**Background**

An event company in South India hires out greeters to polling stations, schools and trade fairs. It wants a saree-clad guide robot: a wheeled figure, driven by an operator nearby, that welcomes voters, shows and speaks directions, and holds out a tray of leaflets or sweets. The company runs its own tablet software and changes the costume between events. It will take 20 robots a year.

**Goals**

- Stand 1,500 mm tall and look like a host from every side.
- Carry 3 kg on a tray of at least 400 by 250 mm, held 900 to 1,100 mm above the floor.
- Turn the head 60 degrees to each side, at 60 degrees a second.
- Drive at up to 0.3 m/s for eight hours on one charge, at a mean draw of 50 W.
- Let staff take the costume off for washing with hand tools.

**Constraints**

- Pass a clear doorway of 800 mm and turn round in a corridor of 1,500 mm.
- Weigh no more than 55 kg, so that two people can load it into a van.
- Climb and hold on a 1:12 ramp, cross 10 mm sills and stop before steps.
- Stay upright under a push of a fifth of its own weight at shoulder height, from any side.
- One stop button must halt all motion without software. Staff must still be able to roll the robot away.
- Work indoors and on dry, dusty verandas.
- Hold the company's 11.2 inch tablet, 294 by 176 by 10 mm, with its plugs in one short edge. The screen must mount on a VESA 75 pattern.
- Cost no more than ₹500,000 to build, with no tooling that 20 robots a year cannot repay.

The maker is a small robot builder with a general machine, fabrication, printing and electronics shop. Suppliers within a day's drive offer casting, forging, moulding, extrusion, pressing, plating, rubber work and tailoring.

---

**A tall figure on a small foot**

The hard part is the shape. The robot is 1,500 mm tall, must pass an 800 mm door, and holds 3 kg well out in front. I budget 47 kg, or 461 N, and 50 kg with the tray loaded. The test push is then 92 N at the shoulder, 1,175 mm up.

To turn in a corridor it should spin about its own middle, so two driven wheels sit on one axle through the body's axis, 470 mm apart. The tray's front corners sweep the largest circle, about 1.2 m across.

Two fixed wheels and one castor would be cheapest. With the centre of mass an estimated 19 mm ahead of the axle, though, a castor in front only would let the robot fall backwards at 461 × 19 / 1,175 = 7 N. I use four castors, two in front and two behind, and let them carry the chassis.

Six rigid wheels bring another problem. When the front castors climb a 10 mm sill, the chassis rises about 5 mm at the axle, and fixed drive wheels would hang in the air. So the drives are sprung. Separate arms would let the body sway from side to side, so both gearmotors trail on one welded frame, pivoted 140 mm ahead of the axle. It swings 4 degrees each way, 9.8 mm at the tyres. Each spring gives 45 N at 212 mm from the pivot, which puts 45 × 212 / 140 = 68 N on its tyre. The drives' own weight brings that to about 100 N. Forward thrust adds 96 / 140 = 0.69 of itself, which helps on sills.

On the ramp the wheels must push 50 × 9.81 / 12 = 41 N, or 1.6 N m each. A 60 W motor of 0.191 N m through a 50:1 gearbox gives 0.191 × 50 × 0.8 = 7.6 N m. It could run at 60 rpm; 0.3 m/s needs 38. A 10 mm sill takes an estimated 140 N, or 5.3 N m a wheel. Spring-applied motor brakes hold 0.12 × 50 = 6 N m a wheel.

The chassis is a 6.35 mm laser-cut steel plate. The 75 mm front castors stand in welded wells, so the plate stays 70 mm up. A folded cover of 1.21 mm steel surrounds it, with a hemmed lower edge for the sake of toes.

**Holding a tray all day**

Moving arms would please a crowd. But 3 kg and a 1.4 kg tray, 372 mm ahead of the shoulders, ask for 4.4 × 9.81 × 0.372 / 2 = 8.0 N m from each shoulder, all day, before the arm's own weight. Motors and brakes for that would have to fit arms 66 mm wide, and would add to a cost that I have not worked out. I lock the arms. The upper arm leans 40 degrees forward and the forearm is level, which puts the tray's floor 995 mm up. At each joint two 4 mm spring pins in jig-drilled holes set each spar's angle, and an M8 and an M6 bolt clamp it.

The worst load is somebody leaning on the tray's rim, 532 mm out. After backing up, the front castors point forward and touch the floor 248 mm out, so the robot tips only at 461 × 229 / 284 = 372 N. If one arm took all of that, its shoulder would see 198 N m. The spar, a 25.4 mm square aluminium tube with 3 mm walls, has a section modulus of about 1,800 mm³, so it reaches 110 MPa, below the 170 MPa at which 6063-T6 yields. After driving forward the castors touch only 204 mm out, and 461 × 185 / 328 = 260 N, a child's weight, tips the robot; with the tray loaded and the springs giving, less will do it. The tray's mounting must give way before that, at a load to be set by test. The screws and ties drawn are not made to yield, so a mounting that does has to be designed.

The mast is two 31.75 mm square steel tubes with 1.6 mm walls, 90 mm between centres. A single central tube would stand where the neck's gear and wires must go. Even if one tube took the whole 198 N m of that lean, it would see about 134 MPa at its screw holes, against the 235 MPa at which S235 steel yields.

The tray is 0.91 mm stainless sheet, pierced, folded and hemmed, because it will be wiped down often.

**A head that turns with its wires inside**

A servo straight under the head would be simplest, but its small output bearing would carry every knock, and the eyes' wires would have to pass round it. Instead a hollow shaft runs in two 6804 bearings, 73 mm apart between centres, and the servo stands 48 mm ahead and drives it through equal gears. Bringing the head to 60 degrees a second in 0.2 s takes about 0.05 N m; the servo can give 0.6 N m continuously. A pin in an arc-shaped slot stops the head at 70 degrees. The wires go up the 12 mm bore and twist along its axis. A lip under the head overlaps the neck collar against dust.

**Skin and cloth at twenty a year**

The torso, arm covers, hands, head and screen case are printed in nylon powder and painted. Moulds for so many different shells would never be repaid by 20 robots a year. The bell under the skirt is 566 mm across and 738 mm high, more than most powder printers take, so it is vacuum formed in ABS as two equal halves from one mould. The rear half comes off to reach the battery.

The saree is sewn into one piece, with sixteen knife pleats. It closes with hook-and-loop tape down the back and under the left arm. The pallu's armhole is slit to its hem, so it comes off with the arm in place.

**Power, stopping and cables**

A 25.6 V, 20 Ah lithium iron phosphate pack holds 512 Wh, about ten hours at 50 W. It weighs 4.6 kg; lead-acid of that size would add some 7 kg and use up nearly all the mass allowance. It stands 149 mm behind the axle, where it offsets part of the tray's load.

The stop button is in series with the coils of two motor relays and both brakes, so it cuts the wheels and the head without software. A second button, while held, frees only the brakes, so staff can roll the robot.

I buy the gearmotors, drivers, wheels, castors, sensors, servo, speakers and amplifier. One loom is tied up the inner face of the left upright and passes a grommet at the waist. The tablet's leads run through the hollow stalk that carries the screen.

**Putting it together**

The swing frame goes on first with its drives, then springs, castors, mast, sensors, battery and deck. The base cover drops over the mast. Neck, arms, the torso's front, screen, head and the other shells follow, then the costume, and last the tray on four screws and two ties. For washing, the ties are cut, the tray comes off, and the cord and tapes open.

**What holds and what does not**

- Height: met, 1,500 mm. The look is for the buyer to judge.
- Tray: met, with a floor of 486 by 284 mm at 995 mm, and 3 kg well within the arms' strength. Somebody leaning on the rim could bring a printed hand near its limit; to be tested.
- Head: met by calculation, 60 degrees each way at 60 degrees a second.
- Speed and running time: met by calculation, 0.3 m/s and about ten hours.
- Costume: met, with hand tools, once the tray is off; its two cable ties must be renewed each time. The tray's screws also hold the hands and forearm covers, which are loose until it is back on.
- Doorway: met, about 670 mm over the pleats. Corridor: met, 1.2 m.
- Mass: met at the estimated 47 kg; to be weighed.
- Ramp: met by calculation on the slope, 1.6 N m needed against 7.6 driving and 6 braking. To be tested at its foot and crest, where the tyres must move about 204 / 12 × 244 / 448 = 9.3 mm of their 9.8 mm to stay on the floor.
- Sills: to be tested forwards. Missed in reverse, where thrust unloads the tyres, so the operator must turn round first. Will the buyer accept crossing forwards only?
- Steps: to be tested. Eight sensors look down round the base; the two foremost are about 70 mm ahead of the front castors' contact points, but only 27 mm just after backing up.
- Push: missed. From behind, the robot goes over at 461 × 185 / 1,175 = 73 N, or 68 N with the tray loaded, and somewhat less as the springs give. From the side a wheel lifts at an estimated 65 N. Ballast under the same centre does not help, since the test push grows with it. Reaching 92 N from behind alone would take front castors some 50 mm further out and a skirt near 770 mm, leaving 15 mm a side in the doorway. From the front, after backing up, 461 × 223 / 1,175 = 87 N is enough. All four castors must move out to the corners of a larger, squarer base, worked out for every side with the tray loaded and empty; that costs steering room, and the skirt, drop sensors and drive travel must follow. The operator must still stay close in a crowd.
- Stop and rolling away: the stop is met by the circuit. Rolling away is missed once the pack has shut itself off, because the charger must then be plugged in before the brakes can be freed. A small reserve battery must feed the release button; its size, its charging and its place in the circuit are to be worked out.
- Dust: to be tested.
- Tablet and VESA 75: met, with a seat of 296 by 178 mm for the 294 by 176 mm tablet, room for its plugs at one short edge, and screw holes 75 mm apart.
- Cost: not costed; parts and labour must be priced against the ₹500,000 before release. Locked arms, printed shells and a single forming mould serve it.

**What to do next**

The model that follows has none of these changes yet. Items 1 to 3 hold up its release, and so do the costing and the tests still open above.

1. Lay out the wider footing and repeat the sums for push, doorway, corridor, ramp, sills and mass.
2. Give the tray a mounting that yields, and load the full tray's rim until it does, with the robot still standing.
3. Free the brakes with the pack dead.
4. Get the buyer's answer on sills; a no holds up release too.

design.py (build123d, millimetres) builds the pieces and their assembly, and ends with product, the parts list, where each made piece names the folder of its shop programs. Its other words: bodies: what moves as one, the first standing still; joins: how the copies of a body hold; joints: a tree, each at 0 in the pose drawn; stops: copies that meet at the end of a range; couples: gears, screws, belts and cables; rolls: how it runs on the floor; springs: their two ends; order: each copy with the way it comes from, and how far; show: about six seconds of the product at work; along: threaded on before the wire is fixed; carries: the load of its use; yearly: how many are made in a year; spec: the ratings, loads, sizes and flows of such a product; drives: what moves each axis; tools: tool points with their payload; unit: two parts of one bought reducer or screw; harnesses: wires and cables with their ends, holds and runs, cut to length. Part 1 of 4:

FILE: design.py
"""Saree-clad guide robot: a base on four castors and two sprung drive wheels, a welded mast, two locked arms under a tray, a chest screen and a panning head.

The robot faces -y, and its left hand is at +x.
"""

import functools
import math
from bisect import bisect
from collections import namedtuple
from itertools import accumulate

from build123d import *


# Stock and standard holes
SLAB, PLATE, HEAVY, SHEET, THIN = 6.35, 4.76, 3.04, 1.9, 1.21
BEND_R = {PLATE: 5, SHEET: 2, THIN: 1.3}
CLEAR = {3: 3.4, 4: 4.5, 5: 5.5, 6: 6.6, 8: 9}
WALL = 3  # printed shells
SEAM = 0.3
LEAD_IN, SMALL_LEAD_IN = 0.5, 0.3
INSERT_L = 6
CLINCH_HOLE = {3: 4.2, 4: 5.4}
RIVET_NUT_D, RIVET_NUT_L, RIVET_NUT_FLANGE = 5, 7.5, 0.8  # M3 blind rivet nut
SIDES = (1, -1)  # left, right

# Base
CasterSize = namedtuple("CasterSize", "r width trail height")
BASE_AF, BASE_BOTTOM = 590, 25
CHASSIS_AF, CHASSIS_Z = 576, 70
CHASSIS_TOP = CHASSIS_Z + SLAB
COVER_PILLAR, COVER_PILLAR_AT, COVER_OPENING_R = 50, (144, 254), 272
COVER_HEM, COVER_HEM_R = 8, 0.65
COVER_Z = CHASSIS_TOP + COVER_PILLAR
REAR_CASTER_AT, FRONT_CASTER_AT = (116, 224), (82, -226)
REAR_CASTER, FRONT_CASTER = CasterSize(25, 20, 20, CHASSIS_Z), CasterSize(37.5, 24, 22, 100)
CASTER_SQUARE, CASTER_HOLES, CASTER_PLATE = 60, 44, 3.5
WELL_D, WELL_WALL, WELL_L = 95.25, 3, FRONT_CASTER.height - CHASSIS_TOP  # the front castors swivel in wells on the chassis

# Drives
WHEEL_R, WHEEL_W, RIM_R, TRACK = 76, 51, 56, 470
MOTOR_X, MOTOR_SQUARE, MOTOR_PCD, MOTOR_PILOT = 195, 80, 94, 34  # 80 mm frame gearmotor
GEARBOX_L, MOTOR_L, GEAR_RATIO, BRAKE_D, BRAKE_L = 52, 54, 50, 56, 20
MOTOR_SHAFT_D, MOTOR_SHAFT_L, CARRIER = 8, 15, (-33, -15)
AXLE_D, AXLE_SHOULDER, KEY_W, KEY_L, KEYWAY_TO = 15, 6, 5, 25, 9.8  # DIN 6885 key
HUB_L, HUB_BARREL_D, HUB_BARREL_L, HUB_FLANGE_D, HUB_FLANGE_T, HUB_SPIGOT_D, HUB_PCD = 37, 30, 23, 56, 8, 25, 43
WASHER_D, WASHER_T = 22, 2
WHEEL_WEB = HUB_L - HUB_BARREL_L - HUB_FLANGE_T
MOTOR_BAY_X, MOTOR_BAY_W, WHEEL_BAY_X, WHEEL_BAY_L, ARM_BAY_L = 66, 104, MOTOR_X - 4, 168, 192

# Suspension
# The chassis stands on its four castors. Both drives trail on one welded frame, so the wheels steady it sideways over their whole track.
# Springs and the drives' own weight put 100 N on each tyre; forward thrust adds PIVOT_Z / -PIVOT_Y of itself, and takes that off the castors.
PIVOT_Y, PIVOT_H, SWING = -140, 20, 4
PIVOT_Z = CHASSIS_TOP + PIVOT_H
BAR_D, BAR_L, SWING_NOSE_R, END_PLAY = 19.05, 406, 16, 0.5
BLOCK_L, BLOCK_W, BLOCK_H, BLOCK_HOLES = 25.4, 44.45, 31.75, 28
BLOCK_SCREW_X, BLOCK_PIN_X, BLOCK_PIN_D = -3, 7, 3.5  # ISO 8752
BUSH_D, BUSH_BORE, BUSH_L, BUSH_FLANGE = 16, 12, 12, 2.5
PIVOT_X = BAR_L / 2 + END_PLAY + BUSH_FLANGE + BLOCK_L / 2
JOURNAL_D, JOURNAL_L, PIN_SEAT_D, PIN_SEAT_L, PIN_PRESS = BUSH_BORE - 0.08, 17, 10, 16, 0.04
PIN_DRILL = PIN_SEAT_L + 2
POST_X, POST_Y, POST_STEM_D, POST_HEAD_D, POST_HEAD_T, POST_TAP, POST_DRILL = 163, 72, 12, 34, 3, 16, 19
BUFFER_D, BUFFER_T = 26, 6
BUFFER_GAP = round((POST_Y + BUFFER_D / 2 - PIVOT_Y) * math.tan(math.radians(SWING)), 1)
PERCH, PERCH_HOLE, PERCH_Z = 40, POST_STEM_D + 6, CHASSIS_TOP + BUFFER_T + BUFFER_GAP  # the arm's tab under the spring
SPRING_D, SPRING_WIRE, SPRING_COILS, SPRING_FREE, SPRING_L = 32, 2.2, 4, 58, 38  # 2.25 N/mm, 45 N as fitted
POST_STEM_L = 2 * (BUFFER_T + BUFFER_GAP) + PLATE
POST_SEAT = PERCH_Z + PLATE + SPRING_L - CHASSIS_TOP

# Battery, sensors and deck
BATTERY, BATTERY_Y = (170, 90, 220), 149
BATTERY_SOCKET = (-55, -30)
FUSE_BOLTS, FUSE_TABS, FUSE_H = [(s * 10, -8) for s in SIDES], {"in": (-8, 6), "out": (8, 6)}, 30
STRAP_W, STRAP_END, STRAP_HOLES, CRADLE_H = 31.75, 113, 206, 26
PAD, PAD_T, PAD_GAP, PAD_PITCH = (60, 20), 6, 4.2, 90  # the foam is squeezed by 30%
BATTERY_TOP = CHASSIS_TOP + SHEET + BATTERY[2]
RANGERS_AT = [(0, 0), (180, -54), (180, 54)]  # turn from the front, offset along that face
RANGER_R, RANGER_HOLES, RANGER_FOOT_HOLES = 270, 54, 48
RANGER_Z, RANGER_EYES = 72, 40
RANGER_SCREW_H, ANGLE_FOOT, ANGLE_HOLE = 11, 25, 16
DROP_R, DROP_HOLES = 298, 37
DROP_TURNS = [s * (22.5 + 45 * k) for s in SIDES for k in range(4)]  # one in each corner, outside every wheel's path
DECK_PILLAR = 70
DECK_Z = CHASSIS_TOP + DECK_PILLAR
DECK_EDGE = [(110, -225), (202, -148), (202, -70), (182, -38)]
DECK_PILLARS = [(s * x, y) for s in SIDES for x, y in ((28, -215), (186, -112))]
STANDOFF_D, STANDOFF_L, PCB = 4.2, 10, 1.6
MAIN_BOARD, MAIN_BOARD_Y = (200, 140), -135
MAIN_HOLES = [(s * x, y) for s in SIDES for x, y in ((95, 65), (95, 0), (95, -65), (32, 65), (32, -65))]
DRIVER_X, DRIVER_Y, DRIVER_HOLES, DRIVER_H = 148, -96, 88, 31
DRIVER_SOCKETS = {"motor": 28, "power": 0, "control": -26}
FLOOR_TIES = [(198, -186, -70), (222, 168, 45), (90, 218, 0), (107, 110, 0)]  # place, turn
DECK_TIE = (62, -50)
WELL_TIE_Y, WELL_TIE_TURN = -20, 60  # on each well's lid, to hold a lead off the cover's edge
BATTERY_TIE_Z, CHEST_TIE_Z, TIE_MOUNT_H = 330, 1132, 5

# Mast
TUBE, TUBE_WALL, STUB_WALL, TUBE_R, UPRIGHT_X = 31.75, 1.6, 3, 3.5, 45
FOOT_SQUARE, FOOT_HOLES = 190, 160
GUSSET = (55, 90)
MAST_Z, NECK_PLATE_TOP = CHASSIS_TOP + PLATE, 1200
UPRIGHT_L = NECK_PLATE_TOP - HEAVY - MAST_Z
WAIST_PLATE_Z, GROMMET_HOLE = 857, 36
BOARD_PLATE, BOARD_PLATE_Z, BOARD_PLATE_HOLES = (124, 116), 992, 100
WAIST_BOARD, WAIST_BOARD_Z, WAIST_HOLES = (150, 48), 974, (100, 34)
AMPLIFIER_Z, AMPLIFIER_HOLES = 1024, (54, 30)
AMPLIFIER_SOCKETS = {"power": (-12, -12), "input": (10, -12), "right": (12, 12), "left": (-12, 12)}

# Skirt former
FORMER_R, WAIST_R, FORMER_WALL = 283, 122, 2.5
FORMER_Z, FORMER_KNEE, FORMER_NECK, FORMER_TOP = 131, 200, 818, 869
RING_H, WAIST_RING_Z = 28, 835
FORMER_HOLE = 5.5
HEM_SCREW_Z, HEM_SCREW_TURNS, WAIST_SCREW_Z, WAIST_SCREW_TURNS = 142, (-65, 0, 65), 846, (-50, 50)

# Torso: height, half width, half depth, fullness
TORSO = [(871, 117, 117, 2), (890, 118, 118, 2), (916, 122, 120, 2), (948, 141, 122, 2.2), (988, 155, 124, 2.5),
         (1060, 160, 127, 2.8), (1150, 163, 130, 3), (1250, 163, 116, 3)]
TORSO_Z, TORSO_TOP = TORSO[0][0], TORSO[-1][0]
TORSO_EDGE_R, TORSO_FLAT, SHOULDER_SLOPE = 30, 120, 3
TORSO_SCREW_Z = (915, 1180)
TORSO_SCREW_HOLE = 5  # wide for M4, as the two shells shrink unequally
ARMHOLE_R = 25
STOP_Z, SPEAKER_X, SPEAKER_Z, SPEAKER_HOLES, SPEAKER_BOSS = 1155, 31, 1085, 42, 8
PANEL_X, PANEL_Z = 50, 1138  # main switch and charge socket
RELEASE_Z, RELEASE_D = 1190, 16  # brake release button
TRAY_RANGER_Z, TRAY_RANGER_DIP, TRAY_RANGER_HOLES, HOOD_D, HOOD_L = 950, 20, 28, 16, 16  # it looks ahead from under the tray
XLR_D, XLR_HOLE, XLR_HOLES = 24, 3.2, [(-9.5, 12), (9.5, -12)]  # D-size XLR flange

# Costume: a ready-stitched saree of polyester silk, whose edges the laser seals.
CLOTH, HEM_Z, SKIRT_TOP = 0.5, 94, 820
SKIRT, SKIRT_BLENDS = [(319, HEM_Z), (246, 585), (176, 742), (122.5, SKIRT_TOP)], (450, 600)  # reach of the pleats' faces, height
PLEATS, PLEAT_DEPTH, FOLD_R, HIP_Z = 16, 24, 1, 520  # the pleats run straight from hip to hem
LAP_ROOT, WAIST_LAP = 2, 11  # above the hip each pleat starts so far from where two faces cross, and laps the next by this much or more
PLEAT_STEP = 360 / PLEATS
PANELS, ALLOWANCE = 8, 10  # each is cut on the grain, and lapped and sewn to the next inside a pleat
BACK_OPENING = 90
DRAPE_START, DRAPE_EASE, DRAPE_HEM = 119.5, 1.062, (790, 660, 470, 350)  # its lower edge, ridge by ridge
BAND_R, BAND_T, BAND_TOP, CORD_D = WAIST_R, 5, 916, 10
WRAP, DART_STEP = [(BAND_TOP, 124, 124, 2), (972, 157, 125, 2.5), (1055, 161, 127, 2.8)], 15  # rows as for the torso
PALLU, PALLU_X, PALLU_BOTTOM = (TORSO_TOP, 164, 130, 3), 66, 990
OPENING, TAPE_T, TAB = 1, 1, (50, 20)  # hook-and-loop tape
WRAP_TABS, PALLU_TABS = (955, 1035), (1010, 1120)
CORD_Z, CORD_STUDS = SKIRT_TOP + CORD_D / 2, (22, 72)
STRING_D, STRING_Z = 5, 835
BAND_PIN_L, PIN_EYE_D, BAND_PINS = 38, 4, [(11, 889, -15), (73, 889, -5)]  # turn from the front, height, lean

# Arms
SHOULDER_X, SHOULDER_Z, ARM_LEAN, UPPER_L, FORE_L = 205, 1175, 40, 280, 192
ARM_W, ARM_D, ARM_CHAMFER = 66, 68, 9
SHOULDER_CROWN, SHOULDER_BEVEL = 48, 30
FLARE, FLARE_FROM, FLARE_TO = 6, 12, 34  # the shoulder's cap swells toward the torso
WRIST_W, WRIST_D, WRIST_RISE = 50, 46, 2
MITRE = (90 - ARM_LEAN) / 2
ELBOW_Y = -UPPER_L * math.sin(math.radians(ARM_LEAN))
ELBOW_Z = SHOULDER_Z - UPPER_L * math.cos(math.radians(ARM_LEAN))
SPAR, SPAR_WALL, SPAR_HEAD = 25.4, 3, 18
SHOULDER_PLATE_T, SHOULDER_PLATE_R, LOCK_BOLT = 7.94, 27, 38
STUB_L = SHOULDER_X - SPAR / 2 - SHOULDER_PLATE_T - UPRIGHT_X - TUBE / 2
SPAR_CORE, SPAR_CORE_L, ELBOW_GUSSET_T = 19.05, 76, 2.66
ELBOW_BOLTS, SADDLE, LID_SCREWS, TRAY_SCREWS = (25, 25 + LOCK_BOLT), 70, (135, 185), (95, 172)
ARM_PIN_D, SPRING_PIN_L, ARM_PINS = 4, 32, (-11, 50)  # ISO 8752, so far along the spar from each pivot bolt
LID_TOP, LID_SEAT = 28, 21.5
TIE_AT, TIE_HALF = 115, 28.5
PALM = [(0, 42, 38, 2), (15, 46, 34, 0), (38, 63, 28, -3), (60, 70, 21, -3)]  # along, width, thickness, height
FINGERS = [(-25.5, 48), (-8.5, 55), (8.5, 58), (25.5, 54)]  # across, reach
THUMB = [(18, -24, -2), (39, -44, 3), (44, -69, 14)]

# Tray
TRAY_FLOOR, TRAY_Y, TRAY_T, TRAY_BEND_R = (486, 284), -372, 0.91, 1
TRAY_Z = ELBOW_Z + ARM_D / 2
RIM_L, RIM_ANGLE, RIM_PITCH, RIM_HEM, RIM_HEM_R = 29, 66, 16, 4, 2
CORNER_D, CORNER_R, CORNER_LEG, CORNER_NOTCH = 5.8, 12, 6, 4.5  # a bent rod carries the hem round each corner

# Screen
CASE, CASE_T, CASE_R, CASE_BACK_T, SCREEN_LEAN = (320, 208), 25, 14, 12, 20
WINDOW, HOME_X, HOME_D = (248, 158), 139, 18
POWER_KEY_Y, MICROPHONE = 32, (-40, -84)
PICTURE, TABLET_X = (237, 158), 5.5  # 11.2 inch, 3:2
TABLET, TABLET_T = (294, 176), 10
CASE_SCREWS, FOAM_AT, FOAM_SEAT, FOAM_T, VESA = (280, 190), (220, 120), 8.5, 5, 75  # VESA 75
CASE_SCREW_HOLE = 4  # wide for M3, as back and bezel shrink unequally
STALK_D, STALK_WALL, STALK_Z, STALK_END, STALK_PCD, STALK_BORE = 44.45, 2.4, 1132, -213, 31, 18
STALK_START = -TUBE / 2 - PLATE - SLAB
TABLET_SOCKETS, PLUG, PLUG_NOSE = {"power": -58, "sound": 58}, (20, 7, 9), 6  # in the edge beside the camera, for angled plugs
PLUG_PLAY = 0.5  # each side, so that the case shuts on its own rim

# Neck
PAN, PAN_STOP = 60, 70
BEARING_BORE, BEARING_D, BEARING_W = 20, 32, 7  # 6804
HOUSING_L, HOUSING_D, HOUSING_FLANGE_D, HOUSING_FLANGE_T, HOUSING_PCD = 80, 48, 71, 6, 62
HOUSING_SPIGOT_D, HOUSING_SPIGOT_L, HOUSING_LIP_D, COLLAR_PCD, COLLAR_TAP = 52, 3, 29, 40, 8
SPACER_D, SPACER_L = BEARING_D - 0.2, HOUSING_L - 2 * BEARING_W
SHAFT_BORE, SHAFT_D, SHAFT_END_D, SHAFT_COLLAR_D, SHAFT_FLAT = 12, BEARING_BORE - 0.02, 17.96, 23.5, 8
SHAFT_BOTTOM, GEAR_TOP, SHAFT_SHOULDER, SHAFT_TOP = -36, -14, 100, 124  # from the neck plate
CLIP_GROOVE_D, GEAR_GROOVE_D, CLIP_GROOVE_W, CLIP_T = 19, 17, 1.3, 1.2  # DIN 471
MODULE, TEETH, BACKLASH, GEAR_W, GEAR_HUB_D, GEAR_L, SEAT_BORE = 1.5, 32, 0.3, 8, 34, 18, 18
GEAR_SCREW, BORE_FLAT = 13, SHAFT_FLAT + 0.04
SERVO_Y, SERVO_OFFSET, SERVO_HOLES = -MODULE * TEETH, 10, (48, 10)  # standard 40 x 20 servo
SERVO_WINDOW = (40.8, 20.3)  # it locates the case, and with it the mesh
HORN_D, HORN_PCD, HORN_RECESS, HORN_HOLE = 20, 14, 1.5, 6
HEAD_PLATE_D, HEAD_PLATE_T, HEAD_HUB_D, HEAD_SPIGOT_L, HEAD_PCD, HEAD_SET_SCREW = 71, 8, 32, 4, 50, 18
STOP_PIN_R, STOP_PIN_D, STOP_PIN_L, STOP_PIN_SEAT = 28, 8, 24, 7.97

# Head
HEAD_Z, HEAD, HEAD_R, HEAD_FRONT, HEAD_SEAM = 1399, (196, 202), 50, -100, 24
HEAD_CAP, HEAD_CAP_R, HEAD_CAP_L = (190, 192), 47, 48
HEAD_SCREWS, HEAD_FLOOR = (140, 146), 6
HEAD_SCREW_HOLE = 3.8  # wide for M3, as cap and shell shrink unequally
FACE, FACE_R, FACE_RISE, FACE_T = (162, 156), 34, 5, 2
EYE, EYE_R, EYE_PITCH, EYE_RISE = (25, 35), 9, 85, 26
EYE_BOARD, EYE_HOLES, EYE_BOARD_Y = (130, 52), (120, 42), -88
EAR_D, EAR_T, EAR_Y, EAR_RISE = 90, 5, -22, -4
COLLAR_FOOT_R, COLLAR_R, COLLAR_H, COLLAR_WEB = 57, 42, 45, 4
FOOT_SCREW_R, FOOT_SCREW_TURN, FOOT_SCREW_SEAT = 51, 68, 3


# ---------------------------------------------------------------- shared features

def section(x, y0, y1, z0, z1, n, mid, slope, side):
    """The outline across X at x: y0 to y1 wide at height mid, z0 to z1 high. n: 2 an ellipse, 3 full, 6 nearly square; (above, below) if they differ. Both halves lean in from mid by slope, the draft."""
    y, half, edges = (y0 + y1) / 2, (y1 - y0) / 2, []
    for high, power in zip((z1 - mid, z0 - mid), n if isinstance(n, tuple) else (n, n)):
        if abs(high) < 1e-6:
            edges.append(Edge.make_line((x, y1, mid), (x, y0, mid)))
            continue
        lean = min(slope * abs(high), 0.6 * half)
        turns = [k * math.pi / 400 for k in range(401)]
        rise = [abs(math.sin(t)) ** (2 / power) if 0 < k < 400 else 0 for k, t in enumerate(turns)]
        fine = [Vector(x, y + (half - lean * r) * math.copysign(abs(math.cos(t)) ** (2 / power), math.cos(t)), mid + high * r) for t, r in zip(turns, rise)]
        run = [0, *accumulate((b - a).length for a, b in zip(fine, fine[1:]))]
        spots = [(bisect(run, s := run[-1] * k / 12) - 1, s) for k in range(1, 12)]
        points = [fine[0], *(fine[i] + (fine[i + 1] - fine[i]) * ((s - run[i]) / (run[i + 1] - run[i])) for i, s in spots), fine[-1]]
        ways = [Vector(0, -lean, way * high).normalized() * (run[-1] / 12) for way in (1, -1)]
        edges.append(Edge.make_spline(points, ways, parameters=list(range(13)), scale=False))
    return Wire([edges[side < 0], Edge.make_line((x, y0, mid), (x, y1, mid))] if side else edges)


def rounded(s, depth, how):
    """Rows that close the end s over depth: a "dome", a barrel about "y" or "z" (which narrows at its tip, for draft), or "flat" with an edge of that radius."""
    x, y0, y1, z0, z1, n, mid = s
    y, out = (y0 + y1) / 2, []
    for f in (0.12, 0.2, 0.3, 0.4, 0.5, 0.6, 0.7, 0.8, 0.87, 0.93, 0.97, 0.99, 1):
        fy, fz = {"dome": (f, f), "y": (1, f), "z": (f, 1 - (1 - f) ** 4 * 1.3), "flat": (1, 1)}[how]
        edge = abs(depth) * (1 - f) * (how == "flat")
        out.append((x + depth * (1 - math.sqrt(1 - f * f)), y + (y0 - y) * fy + edge, y + (y1 - y) * fy - edge, mid + (z0 - mid) * fz + edge, mid + (z1 - mid) * fz - edge, n, mid))
    return out


def even(rows):
    """Rows at even steps, on curves that pass through the given ones and never overshoot them: a loft through uneven sections bulges."""
    flat = [(*r[:5], *(r[5] if isinstance(r[5], tuple) else (r[5], r[5])), r[6]) for r in rows]
    steps = [math.hypot(b[0] - a[0], max(abs(v - u) for u, v in zip(a[1:5], b[1:5]))) for a, b in zip(flat, flat[1:])]
    rates = [[(v - u) / h for u, v in zip(a, b)] for a, b, h in zip(flat, flat[1:], steps)]
    slopes = [rates[0], *([2 * p * q / (p + q) if p * q > 0 else 0 for p, q in zip(a, b)] for a, b in zip(rates, rates[1:])), rates[-1]]
    out, count = [], min(max(round(sum(steps) / 15), 20), 40)
    for i in range(count):
        s, k = i * sum(steps) / (count - 1), 0
        while k < len(steps) - 1 and s > steps[k]:
            s, k = s - steps[k], k + 1
        t, h = s / steps[k], steps[k]
        r = [(1 + 2 * t) * (1 - t) ** 2 * a + t * (1 - t) ** 2 * h * p + t * t * (3 - 2 * t) * b + t * t * (t - 1) * h * q for a, b, p, q in zip(flat[k], flat[k + 1], slopes[k], slopes[k + 1])]
        out.append((*r[:5], (r[5], r[6]), r[7]))
    return out


def laid(rows, wall, start, end, past):
    rows = [(*r[:5], r[5] if len(r) > 5 else 2.5, r[6] if len(r) > 6 else (r[3] + r[4]) / 2) for r in rows]
    if wall:
        slope = lambda k, i: (rows[min(k + 1, len(rows) - 1)][i] - rows[max(k - 1, 0)][i]) / (rows[min(k + 1, len(rows) - 1)][0] - rows[max(k - 1, 0)][0])
        rows = [(r[0], *(r[i] + wall * math.hypot(1, slope(k, i)) * (1 if i % 2 else -1) for i in range(1, 5)), *r[5:]) for k, r in enumerate(rows)]
    for way, how in ((1, start), (-1, end)):
        first, rest = (rows[0], rows[1:]) if way > 0 else (rows[-1], rows[-2::-1])
        first = (first[0] + way * (wall if how else -past * bool(wall)), *first[1:])
        rows = ((rounded(first, way * max(how[0] - wall, 1), how[1]) if how else [first]) + rest)[::way]
    return even(rows)


def body(rows, wall=0.0, start=None, end=None, side=0, past=1.0, draft=1.5, at=Plane.XY):
    """A smooth solid along X through rows (x, y0, y1, z0, z1, n, mid); n and mid may be left off; mid = z0 (a flat bottom) is for solid bodies with square or dome ends only.
    start, end: (depth, "dome", "y", "z" or "flat") closes that end inside the first or last x, round or with an edge radius, and the next row lies further in than depth; None cuts it square and leaves it open.
    With wall: the room inside, which runs past an open end. side: 1 or -1 gives only what lies above or below mid; a room then reaches 1 past it, so that a half shell is the one less the other. at: where X, Y and Z lie."""
    rows = [(*r[:6], r[6] - side * bool(wall)) for r in laid(rows, wall, start, end, past)]
    near = [(rows[max(k - 1, 0)], rows[min(k + 1, len(rows) - 1)]) for k in range(len(rows))]
    steep = [min(math.hypot(1, max(abs(b[1] - a[1]), abs(b[2] - a[2])) / (b[0] - a[0])), 4) for a, b in near]
    return Solid.make_loft([at * section(*r, math.tan(math.radians(draft)) * s, side) for r, s in zip(rows, steep)])


ON = (Align.CENTER, Align.CENTER, Align.MIN)
UNDER = (Align.CENTER, Align.CENTER, Align.MAX)


def polar(r, angle):
    return (r * math.cos(math.radians(angle)), r * math.sin(math.radians(angle)))


def circle_of(pcd, count, start=0):
    return [polar(pcd / 2, start + 360 * k / count) for k in range(count)]


def corners(w, h):
    return [(a * w / 2, b * h / 2) for a in SIDES for b in SIDES]


def turned(points, angle):
    return [tuple(Vector(p).rotate(Axis.Z, angle))[:2] for p in points]


def pierce(d, points):
    """Round holes in the sketch at hand."""
    with Locations(*points):
        Circle(d / 2, mode=Mode.SUBTRACT)


def rounds(d, z0, z1, points=((0, 0),), plane=Plane.XY, mode=Mode.ADD):
    """Round bosses on the part at hand, from z0 to z1 along the plane's normal."""
    with Locations(*[plane.location * Pos(x, y, min(z0, z1)) for x, y in points]):
        Cylinder(d / 2, abs(z1 - z0), align=ON, mode=mode)


def bores(d, z0, z1, points=((0, 0),), plane=Plane.XY):
    rounds(d, z0, z1, points, plane, Mode.SUBTRACT)


def block(w, h, z0, z1, at=(0, 0), mode=Mode.ADD):
    with Locations((*at, min(z0, z1))):
        Box(w, h, abs(z1 - z0), align=ON, mode=mode)


def socket(w, h, z0, z1, at=(0, 0)):
    """A connector's shroud for a plug of w by h, open at z1."""
    block(w + 2, h + 2, z0, z1, at)
    block(w + 0.4, h + 0.4, z0, z1, at, Mode.SUBTRACT)


def xt60_socket(z0, z1, at, live=False):
    """With pins, or with sleeves on the side that is live."""
    contacts = [(at[0] + s * 3.6, at[1]) for s in SIDES]
    socket(15.5, 8.2, z0, z1, at)
    rounds(4.5 if live else 3.5, z0, z1 - 0.5, contacts)
    if live:
        bores(3.5, z0, z1, contacts)


def half_section(*points):
    """The half section of a turned piece, from (diameter, z) points."""
    with BuildSketch(Plane.XZ) as sketch:
        with BuildLine():
            Polyline(*[(d / 2, z) for d, z in points], close=True)
        make_face()
    return sketch.sketch


def bent_section(plane, t, points, side):
    """The section of a bent sheet. The points run along one face, and the metal lies to their left (side 1) or right (-1)."""
    points = [Vector(p) for p in points]
    ways = [(b - a).normalized() for a, b in zip(points, points[1:])]
    normals = [Vector(-w.Y, w.X) * side * t for w in ways]
    shifts = [normals[0], *(a + b for a, b in zip(normals, normals[1:])), normals[-1]]
    others = [p + s for p, s in zip(points, shifts)]
    with BuildSketch(plane) as sketch:
        with BuildLine():
            Polyline(*points, *others[::-1], close=True)
        make_face()
        for p, q, a, b in zip(points[1:], others[1:], ways, ways[1:]):
            outer, inner = (p, q) if a.cross(b).Z * side > 0 else (q, p)
            fillet(sketch.vertices().sort_by_distance(inner)[0], BEND_R[t])
            fillet(sketch.vertices().sort_by_distance(outer)[0], BEND_R[t] + t)
    return sketch.sketch


def hem(length, t, r, leg):
    """A sheet's edge folded back under itself. The sheet lies on z = 0 and ends at the x axis."""
    with BuildPart() as part:
        with BuildSketch(Plane.XZ), Locations((0, t / 2)):
            Rectangle(length, t)
        revolve(axis=Axis((0, 0, -r), (-1, 0, 0)), revolution_arc=180)
        block(length, leg, -2 * r - t, -2 * r, (0, -leg / 2))
        fillet(part.edges().filter_by(Axis.Z).group_by(Axis.Y)[0], 2)
    return part.part


def rounded_box(size, r, z0, z1, lower=0, upper=0, plane=Plane.XY):
    """A box with round corners and, if given, round lower and upper edges."""
    with BuildPart() as part:
        with BuildSketch(plane.offset(z0)):
            RectangleRounded(*size, r)
        extrude(amount=z1 - z0)
        for radius, end in ((lower, 0), (upper, -1)):
            if radius:
                fillet(part.faces().sort_by(Axis(plane.origin, plane.z_dir))[end].edges(), radius)
    return part.part


def grown(size, by):
    return (size[0] + 2 * by, size[1] + 2 * by)


def other_hand(shape):
    with BuildPart() as part:
        add(shape)
        mirror(about=Plane.YZ, mode=Mode.REPLACE)
    return part.part


# ---------------------------------------------------------------- base

REAR_CASTERS, FRONT_CASTERS = ([(s * x, y) for s in SIDES] for x, y in (REAR_CASTER_AT, FRONT_CASTER_AT))
CASTER_BOLTS = corners(CASTER_HOLES, CASTER_HOLES)
BLOCK_BOLTS, BLOCK_PINS = ([(s * (PIVOT_X + x), PIVOT_Y + b * BLOCK_HOLES / 2) for s in SIDES for b in SIDES] for x in (BLOCK_SCREW_X, BLOCK_PIN_X))
MOTOR_BOLTS = circle_of(MOTOR_PCD, 4, 45)
POSTS = [(s * POST_X, POST_Y) for s in SIDES]
STRAP_BOLTS = [(s * STRAP_HOLES / 2, BATTERY_Y) for s in SIDES]
COVER_PILLARS = [p for x, y in (COVER_PILLAR_AT, COVER_PILLAR_AT[::-1]) for p in corners(2 * x, 2 * y)]
ANGLE_BOLTS = [p for a, x in RANGERS_AT for p in turned([(x + s * RANGER_FOOT_HOLES / 2, ANGLE_HOLE - RANGER_R) for s in SIDES], a)]
DROP_BOLTS = [p for a in DROP_TURNS for p in turned([(s * DROP_HOLES / 2, -DROP_R) for s in SIDES], a)]


def make_chassis_plate():
    with BuildPart() as part:
        with BuildSketch() as outline:
            RegularPolygon(CHASSIS_AF / 2, 8, major_radius=False, rotation=22.5)
            with GridLocations(CHASSIS_AF, 0, 2, 1):
                Rectangle(CHASSIS_AF - 2 * WHEEL_BAY_X, WHEEL_BAY_L, mode=Mode.SUBTRACT)
            with GridLocations(2 * MOTOR_X + PLATE, 0, 2, 1):
                Rectangle(2 * (MOTOR_X - WHEEL_BAY_X) + PLATE, ARM_BAY_L, mode=Mode.SUBTRACT)
            with GridLocations(TRACK / 2 + MOTOR_BAY_X, 0, 2, 1):
                Rectangle(TRACK / 2 - MOTOR_BAY_X, MOTOR_BAY_W, mode=Mode.SUBTRACT)
            with Locations(*[Rot(0, 0, a) * Pos(x, -CHASSIS_AF / 2) for a, x in RANGERS_AT]):
                Rectangle(RANGER_HOLES + 18, CHASSIS_AF - 2 * RANGER_R + 3, mode=Mode.SUBTRACT)
            fillet(outline.vertices(), 4)
            pierce(WELL_D - 2 * WELL_WALL, FRONT_CASTERS)
            with Locations(*[Rot(0, 0, a) * Pos(0, -DROP_R) for a in DROP_TURNS]):
                SlotOverall(24, 10, mode=Mode.SUBTRACT)
            pierce(CLEAR[8], corners(FOOT_HOLES, FOOT_HOLES))
            pierce(CLEAR[6], POSTS)
            pierce(6, [(x + a, y + b) for x, y in REAR_CASTERS for a, b in CASTER_BOLTS] + BLOCK_BOLTS)
            pierce(BLOCK_PIN_D, BLOCK_PINS)
            pierce(5, STRAP_BOLTS)
            pierce(4, COVER_PILLARS + DECK_PILLARS + ANGLE_BOLTS)
            pierce(3, DROP_BOLTS)
        extrude(amount=SLAB)
    return part.part


def make_base_cover():  # its lower edge is hemmed and its corners are welded and ground, for toes
    reach, drop, r = BASE_AF / 2 - THIN, COVER_Z - BASE_BOTTOM - COVER_HEM_R - THIN, BEND_R[THIN]
    face_half = reach * math.tan(math.radians(22.5)) - SEAM / 2
    bend_half = face_half - 1.5
    with BuildPart() as side:
        extrude(bent_section(Plane.YZ, THIN, [(reach - 5, 0), (reach, 0), (reach, -drop)], 1), bend_half, both=True)
        block(2 * face_half, THIN, -drop, -r - 1, (0, reach + THIN / 2))
        with Locations(Plane((0, reach, -drop), x_dir=(1, 0, 0), z_dir=(0, 1, 0))):
            add(hem(2 * bend_half, THIN, COVER_HEM_R, COVER_HEM))
    with BuildPart() as part:
        with BuildSketch():
            Polygon(*[p for k in range(8) for p in turned([(bend_half, reach - r), (-bend_half, reach - r)], 45 * k)], align=None)
            Circle(COVER_OPENING_R, mode=Mode.SUBTRACT)
            pierce(CLEAR[4], COVER_PILLARS)
        extrude(amount=THIN)
        with PolarLocations(0, 8):
            add(side.part)
        for a, x in RANGERS_AT:
            bores(18, reach - 1, reach + 3, [(x + s * RANGER_EYES / 2, RANGER_Z - COVER_Z) for s in SIDES], radial(a))
    return part.part


def radial(turn):
    """The plane whose normal points outward, so many degrees round from the front."""
    return Plane(Rot(0, 0, turn) * Plane.XZ.location)


def rolled_ring(r, t, height, hole_z=0, turns=()):
    """A rolled strip of outside radius r, with its seam at the left side and seats for the former's clinch nuts."""
    with BuildPart() as part:
        revolve(half_section((2 * (r - t), 0), (2 * r, 0), (2 * r, height), (2 * (r - t), height)), Axis.Z)
        for turn in turns:
            bores(CLINCH_HOLE[4], -r - 1, r + 1, [(0, hole_z)], radial(turn))
    return part.part


def make_hem_ring():
    return rolled_ring(FORMER_R - FORMER_WALL, SHEET, RING_H, HEM_SCREW_Z - COVER_Z - THIN, HEM_SCREW_TURNS)


def make_left_swing_arm():  # origin on the axle, at the gearbox's face
    pivot = (PIVOT_Y, PIVOT_Z - WHEEL_R)
    half, seat, front, rear = MOTOR_SQUARE / 2 + 4, PERCH_Z - WHEEL_R, POST_Y - PERCH / 2, POST_Y + PERCH / 2
    bend, nose = seat - BEND_R[PLATE], PIVOT_Y - SWING_NOSE_R
    with BuildPart() as part:
        with BuildSketch(Plane.YZ) as cheek:
            Polygon((nose, pivot[1] + SWING_NOSE_R), (nose, pivot[1] - SWING_NOSE_R), (10 - ARM_BAY_L / 2, pivot[1] - SWING_NOSE_R + 2), (-half, -half),
                    (half, -half), (rear, -10), (rear, bend), (front, bend), (front, bend - 7), (half, bend - 7), (half, half), (-half, half), align=None)
            fillet(cheek.vertices().group_by(Axis.X)[0], SWING_NOSE_R - 2)
            fillet([v for v in cheek.vertices() if v.X > PIVOT_Y + SWING_NOSE_R and abs(v.Y - bend) > 1], 3)
            pierce(BAR_D + 0.25, [pivot])
            pierce(MOTOR_PILOT + 0.3, [(0, 0)])
            pierce(CLEAR[6], MOTOR_BOLTS)
        extrude(amount=PLATE)
        perch = [(0, bend - 1), (0, seat), (POST_X - PERCH / 2 - MOTOR_X, seat)]
        extrude(bent_section(Plane.XZ.offset(-POST_Y), PLATE, perch, -1), PERCH / 2, both=True)
        fillet(part.edges().filter_by(Axis.Z).group_by(Axis.X)[0], 6)
        bores(PERCH_HOLE, seat, seat + PLATE, [(POST_X - MOTOR_X, POST_Y)])
    return part.part


def make_right_swing_arm():
    return other_hand(make_left_swing_arm())


def make_cross_bar():
    end, floor = BAR_L / 2, BAR_L / 2 - PIN_DRILL
    with BuildPart() as part:
        revolve(half_section((0, 0), (BAR_D, 0), (BAR_D, end), (PIN_SEAT_D + 2 * LEAD_IN, end), (PIN_SEAT_D, end - LEAD_IN), (PIN_SEAT_D, floor),
                             (0, floor - 0.3 * PIN_SEAT_D)), Axis.Z)
        mirror(about=Plane.XY)
    return part.part


def make_pivot_pin():
    c, seat = LEAD_IN, PIN_SEAT_D + PIN_PRESS
    with BuildPart() as part:
        revolve(half_section((0, -PIN_SEAT_L), (seat - 2 * c, -PIN_SEAT_L), (seat, c - PIN_SEAT_L), (seat, 0), (JOURNAL_D, 0), (JOURNAL_D, JOURNAL_L - c),
                             (JOURNAL_D - 2 * c, JOURNAL_L), (0, JOURNAL_L)), Axis.Z)
    return part.part


def make_pivot_block():
    with BuildPart() as part:
        Box(BLOCK_L, BLOCK_W, BLOCK_H, align=ON)
        bores(BUSH_D, -BLOCK_L, BLOCK_L, [(0, PIVOT_H)], Plane.YZ)
        chamfer(part.edges().filter_by(GeomType.CIRCLE), LEAD_IN)
        for d, x in ((CLEAR[6], BLOCK_SCREW_X), (BLOCK_PIN_D, BLOCK_PIN_X)):
            bores(d, 0, BLOCK_H, [(x, s * BLOCK_HOLES / 2) for s in SIDES])
    return part.part


def make_stop_post():  # its head seats the spring, and its barrel guides it
    c, top = LEAD_IN, POST_SEAT + POST_HEAD_T
    with BuildPart() as part:
        revolve(half_section((0, 0), (POST_STEM_D - 2 * c, 0), (POST_STEM_D, c), (POST_STEM_D, POST_STEM_L), (BUFFER_D - 2 * c, POST_STEM_L),
                             (BUFFER_D, POST_STEM_L + c), (BUFFER_D, POST_SEAT), (POST_HEAD_D, POST_SEAT), (POST_HEAD_D, top), (0, top)), Axis.Z)
        bores(6, 0, POST_TAP)
        bores(5, 0, POST_DRILL)
    return part.part


def ring(bore, d, t):
    with BuildPart() as part:
        with BuildSketch():
            Circle(d / 2)
            Circle(bore / 2, mode=Mode.SUBTRACT)
        extrude(amount=t)
    return part.part


def make_buffer():
    return ring(POST_STEM_D + 0.2, BUFFER_D, BUFFER_T)


def make_drive_spring():
    return ring(SPRING_D - 2 * SPRING_WIRE, SPRING_D, SPRING_L)


def make_caster_well():
    return ring(WELL_D - 2 * WELL_WALL, WELL_D, WELL_L)


def make_caster_pad():  # the well's lid
    with BuildPart() as part:
        with BuildSketch():
            Circle((WELL_D - WELL_WALL) / 2)
            pierce(6, CASTER_BOLTS)
        extrude(amount=SLAB)
    return part.part


def make_wheel_hub():
    seat, c = HUB_BARREL_L + HUB_FLANGE_T, LEAD_IN
    with BuildPart() as part:
        revolve(half_section((AXLE_D, c), (AXLE_D + 2 * c, 0), (HUB_BARREL_D - 2 * c, 0), (HUB_BARREL_D, c), (HUB_BARREL_D, HUB_BARREL_L),
                             (HUB_FLANGE_D, HUB_BARREL_L), (HUB_FLANGE_D, seat), (HUB_SPIGOT_D, seat), (HUB_SPIGOT_D, HUB_L - c),
                             (HUB_SPIGOT_D - 2 * c, HUB_L), (AXLE_D + 2 * c, HUB_L), (AXLE_D, HUB_L - c)), Axis.Z)
        block(KEYWAY_TO, KEY_W, 0, HUB_L, (KEYWAY_TO / 2, 0), Mode.SUBTRACT)
        bores(5, HUB_BARREL_L, seat, circle_of(HUB_PCD, 4, 45))
    return part.part


def make_battery_cradle():
    half = BATTERY[1] / 2 + PAD_GAP
    with BuildPart() as part:
        extrude(bent_section(Plane.YZ, SHEET, [(-half, CRADLE_H), (-half, SHEET), (half, SHEET), (half, CRADLE_H)], -1), BATTERY[0] / 2 - 5, both=True)
        with BuildSketch():
            RectangleRounded(2 * STRAP_END, STRAP_W, 3)
            pierce(CLEAR[5], [(s * STRAP_HOLES / 2, 0) for s in SIDES])
        extrude(amount=SHEET)
    return part.part


def make_battery_strap():
    half, top = BATTERY[0] / 2 + PAD_GAP, BATTERY[2] + PAD_GAP
    with BuildPart() as part:
        extrude(bent_section(Plane.XZ, SHEET, [(-STRAP_END, 0), (-half, 0), (-half, top), (half, top), (half, 0), (STRAP_END, 0)], 1), STRAP_W / 2, both=True)
        bores(CLEAR[6], 0, SHEET, [(s * STRAP_HOLES / 2, 0) for s in SIDES])
        bores(CLINCH_HOLE[3], top, top + SHEET, FUSE_BOLTS)
    return part.part


def make_battery_pad():
    return rounded_box(PAD, 2, 0, PAD_T)


def sheet_angle(width, height, holes):
    """An angle whose leg stands on y = 0 and faces -y, with two M4 clearance holes in its foot."""
    with BuildPart() as part:
        extrude(bent_section(Plane.YZ, SHEET, [(0, height), (0, 0), (ANGLE_FOOT, 0)], 1), width / 2, both=True)
        fillet(part.edges().filter_by(Axis.Y).group_by(Axis.Z)[-1] + part.edges().filter_by(Axis.Z).group_by(Axis.Y)[-1], 3)
        bores(CLEAR[4], 0, SHEET, [(s * holes / 2, ANGLE_HOLE) for s in SIDES])
    return part.part


def make_ranger_bracket():
    with BuildPart() as part:
        add(sheet_angle(RANGER_HOLES + 12, RANGER_SCREW_H + 7, RANGER_FOOT_HOLES))
        block(22, 6, RANGER_SCREW_H - 4, 30, mode=Mode.SUBTRACT)
        bores(CLINCH_HOLE[3], -SHEET, 0, [(s * RANGER_HOLES / 2, RANGER_SCREW_H) for s in SIDES], Plane.XZ)
    return part.part


def make_socket_plate():
    with BuildPart() as part:
        add(rounded_box((32, 33), 3, 0, HEAVY))
        bores(XLR_D, 0, HEAVY)
        bores(3, 0, HEAVY, XLR_HOLES)
    return part.part


MAIN_STANDOFFS = [(x, y + MAIN_BOARD_Y) for x, y in MAIN_HOLES]
DRIVER_BOLTS = [(x, y + DRIVER_Y) for x, y in corners(2 * DRIVER_X, DRIVER_HOLES)]


def make_deck():
    with BuildPart() as part:
        with BuildSketch() as outline:
            Polygon(*DECK_EDGE, *[(-x, y) for x, y in DECK_EDGE[::-1]], align=None)
            fillet(outline.vertices(), 8)
            pierce(CLEAR[4], DECK_PILLARS)
            pierce(STANDOFF_D, MAIN_STANDOFFS + DRIVER_BOLTS)
        extrude(amount=SHEET)
    return part.part


# ---------------------------------------------------------------- mast

def square_tube(size, wall, z0, z1, r=0):
    with BuildPart() as part:
        with BuildSketch(Plane.XY.offset(z0)):
            if r:
                RectangleRounded(size, size, r)
                RectangleRounded(size - 2 * wall, size - 2 * wall, r - wall, mode=Mode.SUBTRACT)
            else:
                Rectangle(size, size)
                Rectangle(size - 2 * wall, size - 2 * wall, mode=Mode.SUBTRACT)
        extrude(amount=z1 - z0)
    return part.part


def make_mast_foot():
    with BuildPart() as part:
        with BuildSketch() as outline:
            Rectangle(FOOT_SQUARE, FOOT_SQUARE)
            with GridLocations(FOOT_SQUARE, 0, 2, 1):
                Rectangle(FOOT_SQUARE - 2 * MOTOR_BAY_X, MOTOR_BAY_W, mode=Mode.SUBTRACT)
            fillet(outline.vertices(), 5)
            pierce(CLEAR[8], corners(FOOT_HOLES, FOOT_HOLES))
            pierce(10, [(s * UPRIGHT_X, 0) for s in SIDES])  # vents
        extrude(amount=PLATE)
    return part.part


def make_upright():
    with BuildPart() as part:
        add(square_tube(TUBE, TUBE_WALL, 0, UPRIGHT_L, TUBE_R))
        bores(CLEAR[5], -TUBE, TUBE, [(0, z - MAST_Z) for z in TORSO_SCREW_Z], Plane.XZ)
        bores(RIVET_NUT_D, -TUBE, 0, [(0, BOARD_PLATE_Z + s * BOARD_PLATE_HOLES / 2 - MAST_Z) for s in SIDES], Plane.XZ)
    return part.part


def make_mast_gusset():
    w, h = GUSSET
    with BuildPart() as part:
        with BuildSketch():
            Polygon((6, 0), (w, 0), (w, 6), (6, h), (0, h), (0, 6), align=None)
        extrude(amount=HEAVY)
    return part.part


def make_waist_plate():
    with BuildPart() as part:
        with BuildSketch():
            Circle(WAIST_R - FORMER_WALL - SHEET - 0.1)
            Circle(GROMMET_HOLE / 2, mode=Mode.SUBTRACT)
            with GridLocations(2 * UPRIGHT_X, 0, 2, 1), Locations((0, SEAM)):  # it is pushed against the uprights' fronts for welding
                RectangleRounded(*grown((TUBE, TUBE), SEAM), TUBE_R, mode=Mode.SUBTRACT)
            with GridLocations(0, 130, 1, 2):  # air rises through the waist
                SlotOverall(110, 50, mode=Mode.SUBTRACT)
        extrude(amount=SHEET)
    return part.part


def make_waist_ring():
    return rolled_ring(WAIST_R - FORMER_WALL, SHEET, RING_H, WAIST_SCREW_Z - WAIST_RING_Z, WAIST_SCREW_TURNS)


def make_shoulder_stub():
    with BuildPart() as part:
        add(square_tube(TUBE, STUB_WALL, 0, STUB_L, TUBE_R))
        bores(CLEAR[3], 0, TUBE, [(0, STUB_L / 2)], Plane.XZ)  # vent
    return part.part


def make_shoulder_plate():
    tongue = ARM_PINS[1] - 4
    with BuildPart() as part:
        with BuildSketch() as outline:
            Circle(SHOULDER_PLATE_R)
            with Locations((0, -tongue / 2)):
                SlotCenterToCenter(tongue, SPAR, rotation=90)
            fillet(outline.vertices().filter_by_position(Axis.Y, -SHOULDER_PLATE_R, -1), 8)
            pierce(8, [(0, 0)])
            pierce(6, [(0, -LOCK_BOLT)])
            pierce(ARM_PIN_D, SHOULDER_PINS)
        extrude(amount=SHOULDER_PLATE_T)
    return part.part


STALK_BOLTS = circle_of(STALK_PCD, 3, 90)
HOUSING_BOLTS = circle_of(HOUSING_PCD, 4, 45)
SERVO_BOLTS = [(x + SERVO_OFFSET, y + SERVO_Y) for x, y in corners(*SERVO_HOLES)]


def make_chest_plate():
    with BuildPart() as part:
        with BuildSketch():
            RectangleRounded(2 * UPRIGHT_X + 14, 60, 3)
            pierce(STALK_BORE, [(0, 0)])
            pierce(CLEAR[5], STALK_BOLTS)
        extrude(amount=PLATE)
    return part.part


def make_neck_plate():
    with BuildPart() as part:
        with BuildSketch():
            with Locations((0, -15)):
                RectangleRounded(2 * UPRIGHT_X + TUBE + 12, 108, 8)
            with Locations((SERVO_OFFSET, SERVO_Y)):
                RectangleRounded(*SERVO_WINDOW, 1, mode=Mode.SUBTRACT)
            pierce(HOUSING_SPIGOT_D + 0.3, [(0, 0)])
            pierce(3, HOUSING_BOLTS + SERVO_BOLTS)
        extrude(amount=HEAVY)
    return part.part


WAIST_STANDOFFS = [(x, y + WAIST_BOARD_Z - BOARD_PLATE_Z) for x, y in corners(*WAIST_HOLES)]
WAIST_STANDOFFS += [(x, y + AMPLIFIER_Z - BOARD_PLATE_Z) for x, y in corners(*AMPLIFIER_HOLES)]


def make_board_plate():
    with BuildPart() as part:
        with BuildSketch():
            RectangleRounded(*BOARD_PLATE, 5)
            pierce(CLEAR[3], corners(2 * UPRIGHT_X, BOARD_PLATE_HOLES))
            pierce(STANDOFF_D, WAIST_STANDOFFS)
        extrude(amount=SHEET)
    return part.part


def bare_board(size, holes):
    with BuildPart() as part:
        with BuildSketch():
            RectangleRounded(*size, 3)
            pierce(3.2, holes)
        extrude(amount=PCB)
    return part.part


def make_main_board():
    return bare_board(MAIN_BOARD, MAIN_HOLES)


def make_waist_board():
    return bare_board(WAIST_BOARD, corners(*WAIST_HOLES))


def make_eye_board():
    return bare_board(EYE_BOARD, corners(*EYE_HOLES))


# ---------------------------------------------------------------- shells and costume

def former_section(inset, past=0):
    """Half the section of the bell under the skirt, from its lower rim."""
    low, high = -past, FORMER_TOP - FORMER_Z + past
    knee, neck = (FORMER_R - inset, FORMER_KNEE - FORMER_Z), (WAIST_R - inset, FORMER_NECK - FORMER_Z - inset / 4)
    with BuildSketch(Plane.XZ) as sketch:
        with BuildLine():
            Polyline(neck, (neck[0], high), (0, high), (0, low), (knee[0], low), knee)
            TangentArc(knee, neck, tangent=(0, 1))
        make_face()
    return sketch.sketch


def make_skirt_former():  # two alike; the rear one comes off for the battery
    with BuildPart() as part:
        revolve(former_section(0), Axis.Z)
        revolve(former_section(FORMER_WALL, 1), Axis.Z, mode=Mode.SUBTRACT)
        split(bisect_by=Plane.XZ.offset(SEAM))
        for z, turns in ((HEM_SCREW_Z, HEM_SCREW_TURNS), (WAIST_SCREW_Z, WAIST_SCREW_TURNS)):
            for turn in turns:
                bores(FORMER_HOLE, 0, FORMER_R + 1, [(0, z - FORMER_Z)], radial(turn))
    return part.part


@functools.cache
def torso_form(inset):
    """The torso as one solid, so much inside its skin, from the waist up."""
    rows = [(z - TORSO_Z, -w, w, -d, d, n, 0) for z, w, d, n in TORSO]
    top, far = TORSO_TOP - TORSO_Z - 0.5 - inset, 200
    low = top - (far - COLLAR_FOOT_R) * math.tan(math.radians(SHOULDER_SLOPE))
    with BuildPart() as part:
        add(body(rows, inset, end=(TORSO_EDGE_R, "flat"), draft=0, at=Plane((0, 0, 0), x_dir=(0, 0, 1), z_dir=(0, 1, 0))))
        with BuildSketch(Plane.XZ):
            Polygon((-far, -10), (far, -10), (far, low), (COLLAR_FOOT_R, top), (-COLLAR_FOOT_R, top), (-far, low), align=None)
        extrude(amount=far, both=True, mode=Mode.INTERSECT)
    return part.part


TORSO_BOLTS = [(s * UPRIGHT_X, z - TORSO_Z) for s in SIDES for z in TORSO_SCREW_Z]
FOOT_SCREWS = [polar(FOOT_SCREW_R, s * FOOT_SCREW_TURN - 90) for s in SIDES]
TRAY_RANGER_SEAT = Plane((0, -WRAP[0][2], TRAY_RANGER_Z - TORSO_Z), x_dir=(-1, 0, 0), z_dir=(0, *polar(1, TRAY_RANGER_DIP))).offset(HOOD_L)
TRAY_RANGER_BOLTS = [(s * TRAY_RANGER_HOLES / 2, 0) for s in SIDES]

def torso_half(way):
    """The front (1) or back (-1) shell, with a flat on it and four bosses that bear on the uprights."""
    with BuildPart() as room:
        add(torso_form(WALL))
        block(400, TORSO_FLAT, -10, 400, (0, -way * (TORSO_FLAT / 2 - WALL)), Mode.INTERSECT)
        bores(15, way * TUBE / 2, way * 150, TORSO_BOLTS, Plane.XZ)
    with BuildPart() as part:
        add(torso_form(0))
        block(400, TORSO_FLAT - SEAM, -10, 400, (0, -way * (TORSO_FLAT + SEAM) / 2), Mode.INTERSECT)
        add(room.part, mode=Mode.SUBTRACT)
        bores(2 * ARMHOLE_R, -200, -100, [(0, SHOULDER_Z - TORSO_Z)], Plane.YZ)
        bores(2 * ARMHOLE_R, 100, 200, [(0, SHOULDER_Z - TORSO_Z)], Plane.YZ)
        bores(HOUSING_D + 6, NECK_PLATE_TOP - TORSO_Z, 400)
    return part.part


def make_torso_front():
    with BuildPart() as part:
        add(torso_half(1))
        bores(5, TUBE / 2, TUBE / 2 + INSERT_L + 4, TORSO_BOLTS, Plane.XZ)
        bores(STALK_D + 14, 80, 150, [(0, STALK_Z - TORSO_Z)], Plane.XZ)
        rounds(7.5, -10, 0, FOOT_SCREWS, Plane.XY.offset(TORSO_TOP - TORSO_Z))
        bores(2.3, -8, 0, FOOT_SCREWS, Plane.XY.offset(TORSO_TOP - TORSO_Z))
        # the tray ranger's port and bosses
        with BuildPart(mode=Mode.PRIVATE) as bosses:
            rounds(9, -HOOD_L, 0, TRAY_RANGER_BOLTS, TRAY_RANGER_SEAT)
            split(bisect_by=Plane.XZ.offset(TORSO_FLAT - 1), keep=Keep.BOTTOM)
        add(bosses.part)
        bores(4, -INSERT_L - 1.5, 0, TRAY_RANGER_BOLTS, TRAY_RANGER_SEAT)
        bores(HOOD_D + 1, -2 * HOOD_L, 0, plane=TRAY_RANGER_SEAT)
    return part.part


SPEAKERS = [(s * SPEAKER_X, SPEAKER_Z - TORSO_Z) for s in SIDES]
SPEAKER_BOLTS = [(x + a, z + b) for x, z in SPEAKERS for a, b in corners(SPEAKER_HOLES, SPEAKER_HOLES)]
SPEAKER_Y, TORSO_SEAT = TORSO_FLAT - WALL - SPEAKER_BOSS, TUBE / 2 + 42


def make_torso_back():
    grille = [(x + a, z + b) for x, z in SPEAKERS for a, b in [(0, 0), *circle_of(17, 6), *circle_of(34, 12)]]
    with BuildPart() as part:
        add(torso_half(-1))
        bores(TORSO_SCREW_HOLE, 0, -150, TORSO_BOLTS, Plane.XZ)
        bores(9, -TORSO_SEAT, -150, TORSO_BOLTS, Plane.XZ)
        rounds(50, -SPEAKER_Y, 1 - TORSO_FLAT, SPEAKERS, Plane.XZ)
        bores(45, -SPEAKER_Y, WALL - TORSO_FLAT, SPEAKERS, Plane.XZ)
        rounds(7.5, -SPEAKER_Y, 1 - TORSO_FLAT, SPEAKER_BOLTS, Plane.XZ)
        bores(2.3, -SPEAKER_Y, WALL - TORSO_FLAT - 0.5, SPEAKER_BOLTS, Plane.XZ)
        bores(4.5, -SPEAKER_Y, -150, grille, Plane.XZ)
        bores(22.3, -80, -150, [(0, STOP_Z - TORSO_Z)], Plane.XZ)  # 22 mm panel device
        bores(RELEASE_D + 0.3, -80, -150, [(0, RELEASE_Z - TORSO_Z)], Plane.XZ)
        bores(20.3, -80, -150, [(-PANEL_X, PANEL_Z - TORSO_Z)], Plane.XZ)
        bores(XLR_D, -80, -150, [(PANEL_X, PANEL_Z - TORSO_Z)], Plane.XZ)
        bores(XLR_HOLE, -80, -150, [(PANEL_X - x, PANEL_Z + z - TORSO_Z) for x, z in XLR_HOLES], Plane.XZ)
    return part.part


def skirt_fall(share=1, blends=SKIRT_BLENDS):
    """The line in which cloth hangs, as reach and height from the hem."""
    knees = [(share * r, z - HEM_Z) for r, z in SKIRT]
    with BuildLine() as fall:
        Polyline(*knees)
        for knee, blend in zip(knees[1:], blends):
            fillet(fall.vertices().sort_by_distance(knee)[0], blend)
    return fall.wire()


def hanging(fall, t, out=Vector(1, 0, 0)):
    """A wide sheet that hangs in that line, and faces that way."""
    with BuildPart() as part:
        with BuildSketch(Plane((0, 0, 0), x_dir=out, z_dir=out.cross(Vector(0, 0, 1)))):
            add(Face(fall.offset_2d(t, side=Side.RIGHT)))
        extrude(amount=SKIRT[0][0], both=True)
    return part.part


# A pleat's face looks along +x and crosses the next in its crease line. PLEAT_SECTION is square to that line, with x in the face and y inward.
SKIRT_RISE = Vector(SKIRT[1][0] - SKIRT[0][0], 0, SKIRT[1][1] - HEM_Z).normalized()
SKIRT_OUT = Vector(0, 1, 0).cross(SKIRT_RISE)
PLEAT_SPREAD = math.tan(math.radians(PLEAT_STEP / 2))
CREASE = (SKIRT_RISE + Vector(0, SKIRT_RISE.X * PLEAT_SPREAD)).normalized()
CREASE_L = (HIP_Z - HEM_Z) / CREASE.Z
PLEAT_SECTION = Plane((SKIRT[0][0], SKIRT[0][0] * PLEAT_SPREAD, 0), x_dir=CREASE.cross(SKIRT_OUT), z_dir=CREASE)
PLEAT_ANGLE = SKIRT_OUT.get_angle(SKIRT_OUT.rotate(Axis.Z, PLEAT_STEP))
INNER_FOLD_DEPTH = 3 * FOLD_R + CLOTH
INNER_FOLD = Vector((INNER_FOLD_DEPTH * math.cos(math.radians(PLEAT_ANGLE)) + FOLD_R + CLOTH) / math.sin(math.radians(PLEAT_ANGLE)), INNER_FOLD_DEPTH)
OUTER_FOLD = Vector(INNER_FOLD.X + PLEAT_DEPTH, FOLD_R)
PLEAT_ROOT = INNER_FOLD.dot(Vector(polar(1, PLEAT_ANGLE)))  # the next face starts so far from the crease line


def pleat_face(t=CLOTH, root=LAP_ROOT):
    """The outer layer of one pleat, which narrows from the hip to the waist."""
    before = Plane(Rot(0, 0, -PLEAT_STEP) * PLEAT_SECTION.location * Rot(0, 0, PLEAT_ANGLE))
    hem, hip = (PLEAT_SECTION.from_local_coords((OUTER_FOLD.X, 0, along)) for along in (-10, CREASE_L))
    waist = (SKIRT[-1][0] * PLEAT_SPREAD + LAP_ROOT + WAIST_LAP, SKIRT_TOP - HEM_Z)
    level = Vector(polar(1, PLEAT_STEP / 2))
    with BuildPart() as part:
        add(hanging(skirt_fall(), t))
        split(bisect_by=Plane((0, root, 0), z_dir=polar(1, 90 - PLEAT_STEP / 2)))
        split(bisect_by=Plane(hem, z_dir=-PLEAT_SECTION.x_dir))
        split(bisect_by=Plane(hip, z_dir=level.cross(Vector(SKIRT[-1][0], *waist) - hip)))
        with Locations(before.offset(CREASE_L + OPENING)):
            Box(2 * PLEAT_ROOT, 10, 2 * CREASE_L, align=UNDER, mode=Mode.SUBTRACT)
    return part.part


def pleat_return(lift=0):
    """From one face the cloth folds back under itself, and forward again into the next. At a seam its allowance lies so high above that."""
    mid, low = FOLD_R + CLOTH / 2, 2 * FOLD_R + CLOTH / 2
    inner = INNER_FOLD + Vector(lift / math.sin(math.radians(PLEAT_ANGLE)), 0)
    with BuildPart() as part:
        with BuildSketch(PLEAT_SECTION.offset(CREASE_L)):
            with BuildLine():
                CenterArc(OUTER_FOLD, mid, -90, 180)
                Line((OUTER_FOLD.X, low), (inner.X, low))
                fold = CenterArc(inner, mid, 90 + PLEAT_ANGLE, 180 - PLEAT_ANGLE)
                if lift:
                    PolarLine(fold @ 0, ALLOWANCE, PLEAT_ANGLE)
            trace(line_width=CLOTH)
        extrude(amount=CREASE_L + 10, dir=-CREASE)
    return part.part


def make_skirt_panel(lift=CLOTH):
    """Cloth folded in knife pleats. From hip to waist they are stitched down on their laps."""
    folds = PLEATS // PANELS - 1
    with BuildPart() as part:
        with PolarLocations(0, folds + 1, angular_range=360 / PANELS):
            add(pleat_face())
        with PolarLocations(0, folds, angular_range=folds * PLEAT_STEP):
            add(pleat_return())  # above the hip this hidden layer is cut away
        add(pleat_return(lift), rotation=(0, 0, folds * PLEAT_STEP))
        split(bisect_by=Plane.XY.offset(CLOTH / 5))
    return part.part


def make_skirt_flap():  # the last panel, whose edge lies on the tape
    return make_skirt_panel(CLOTH + TAPE_T)
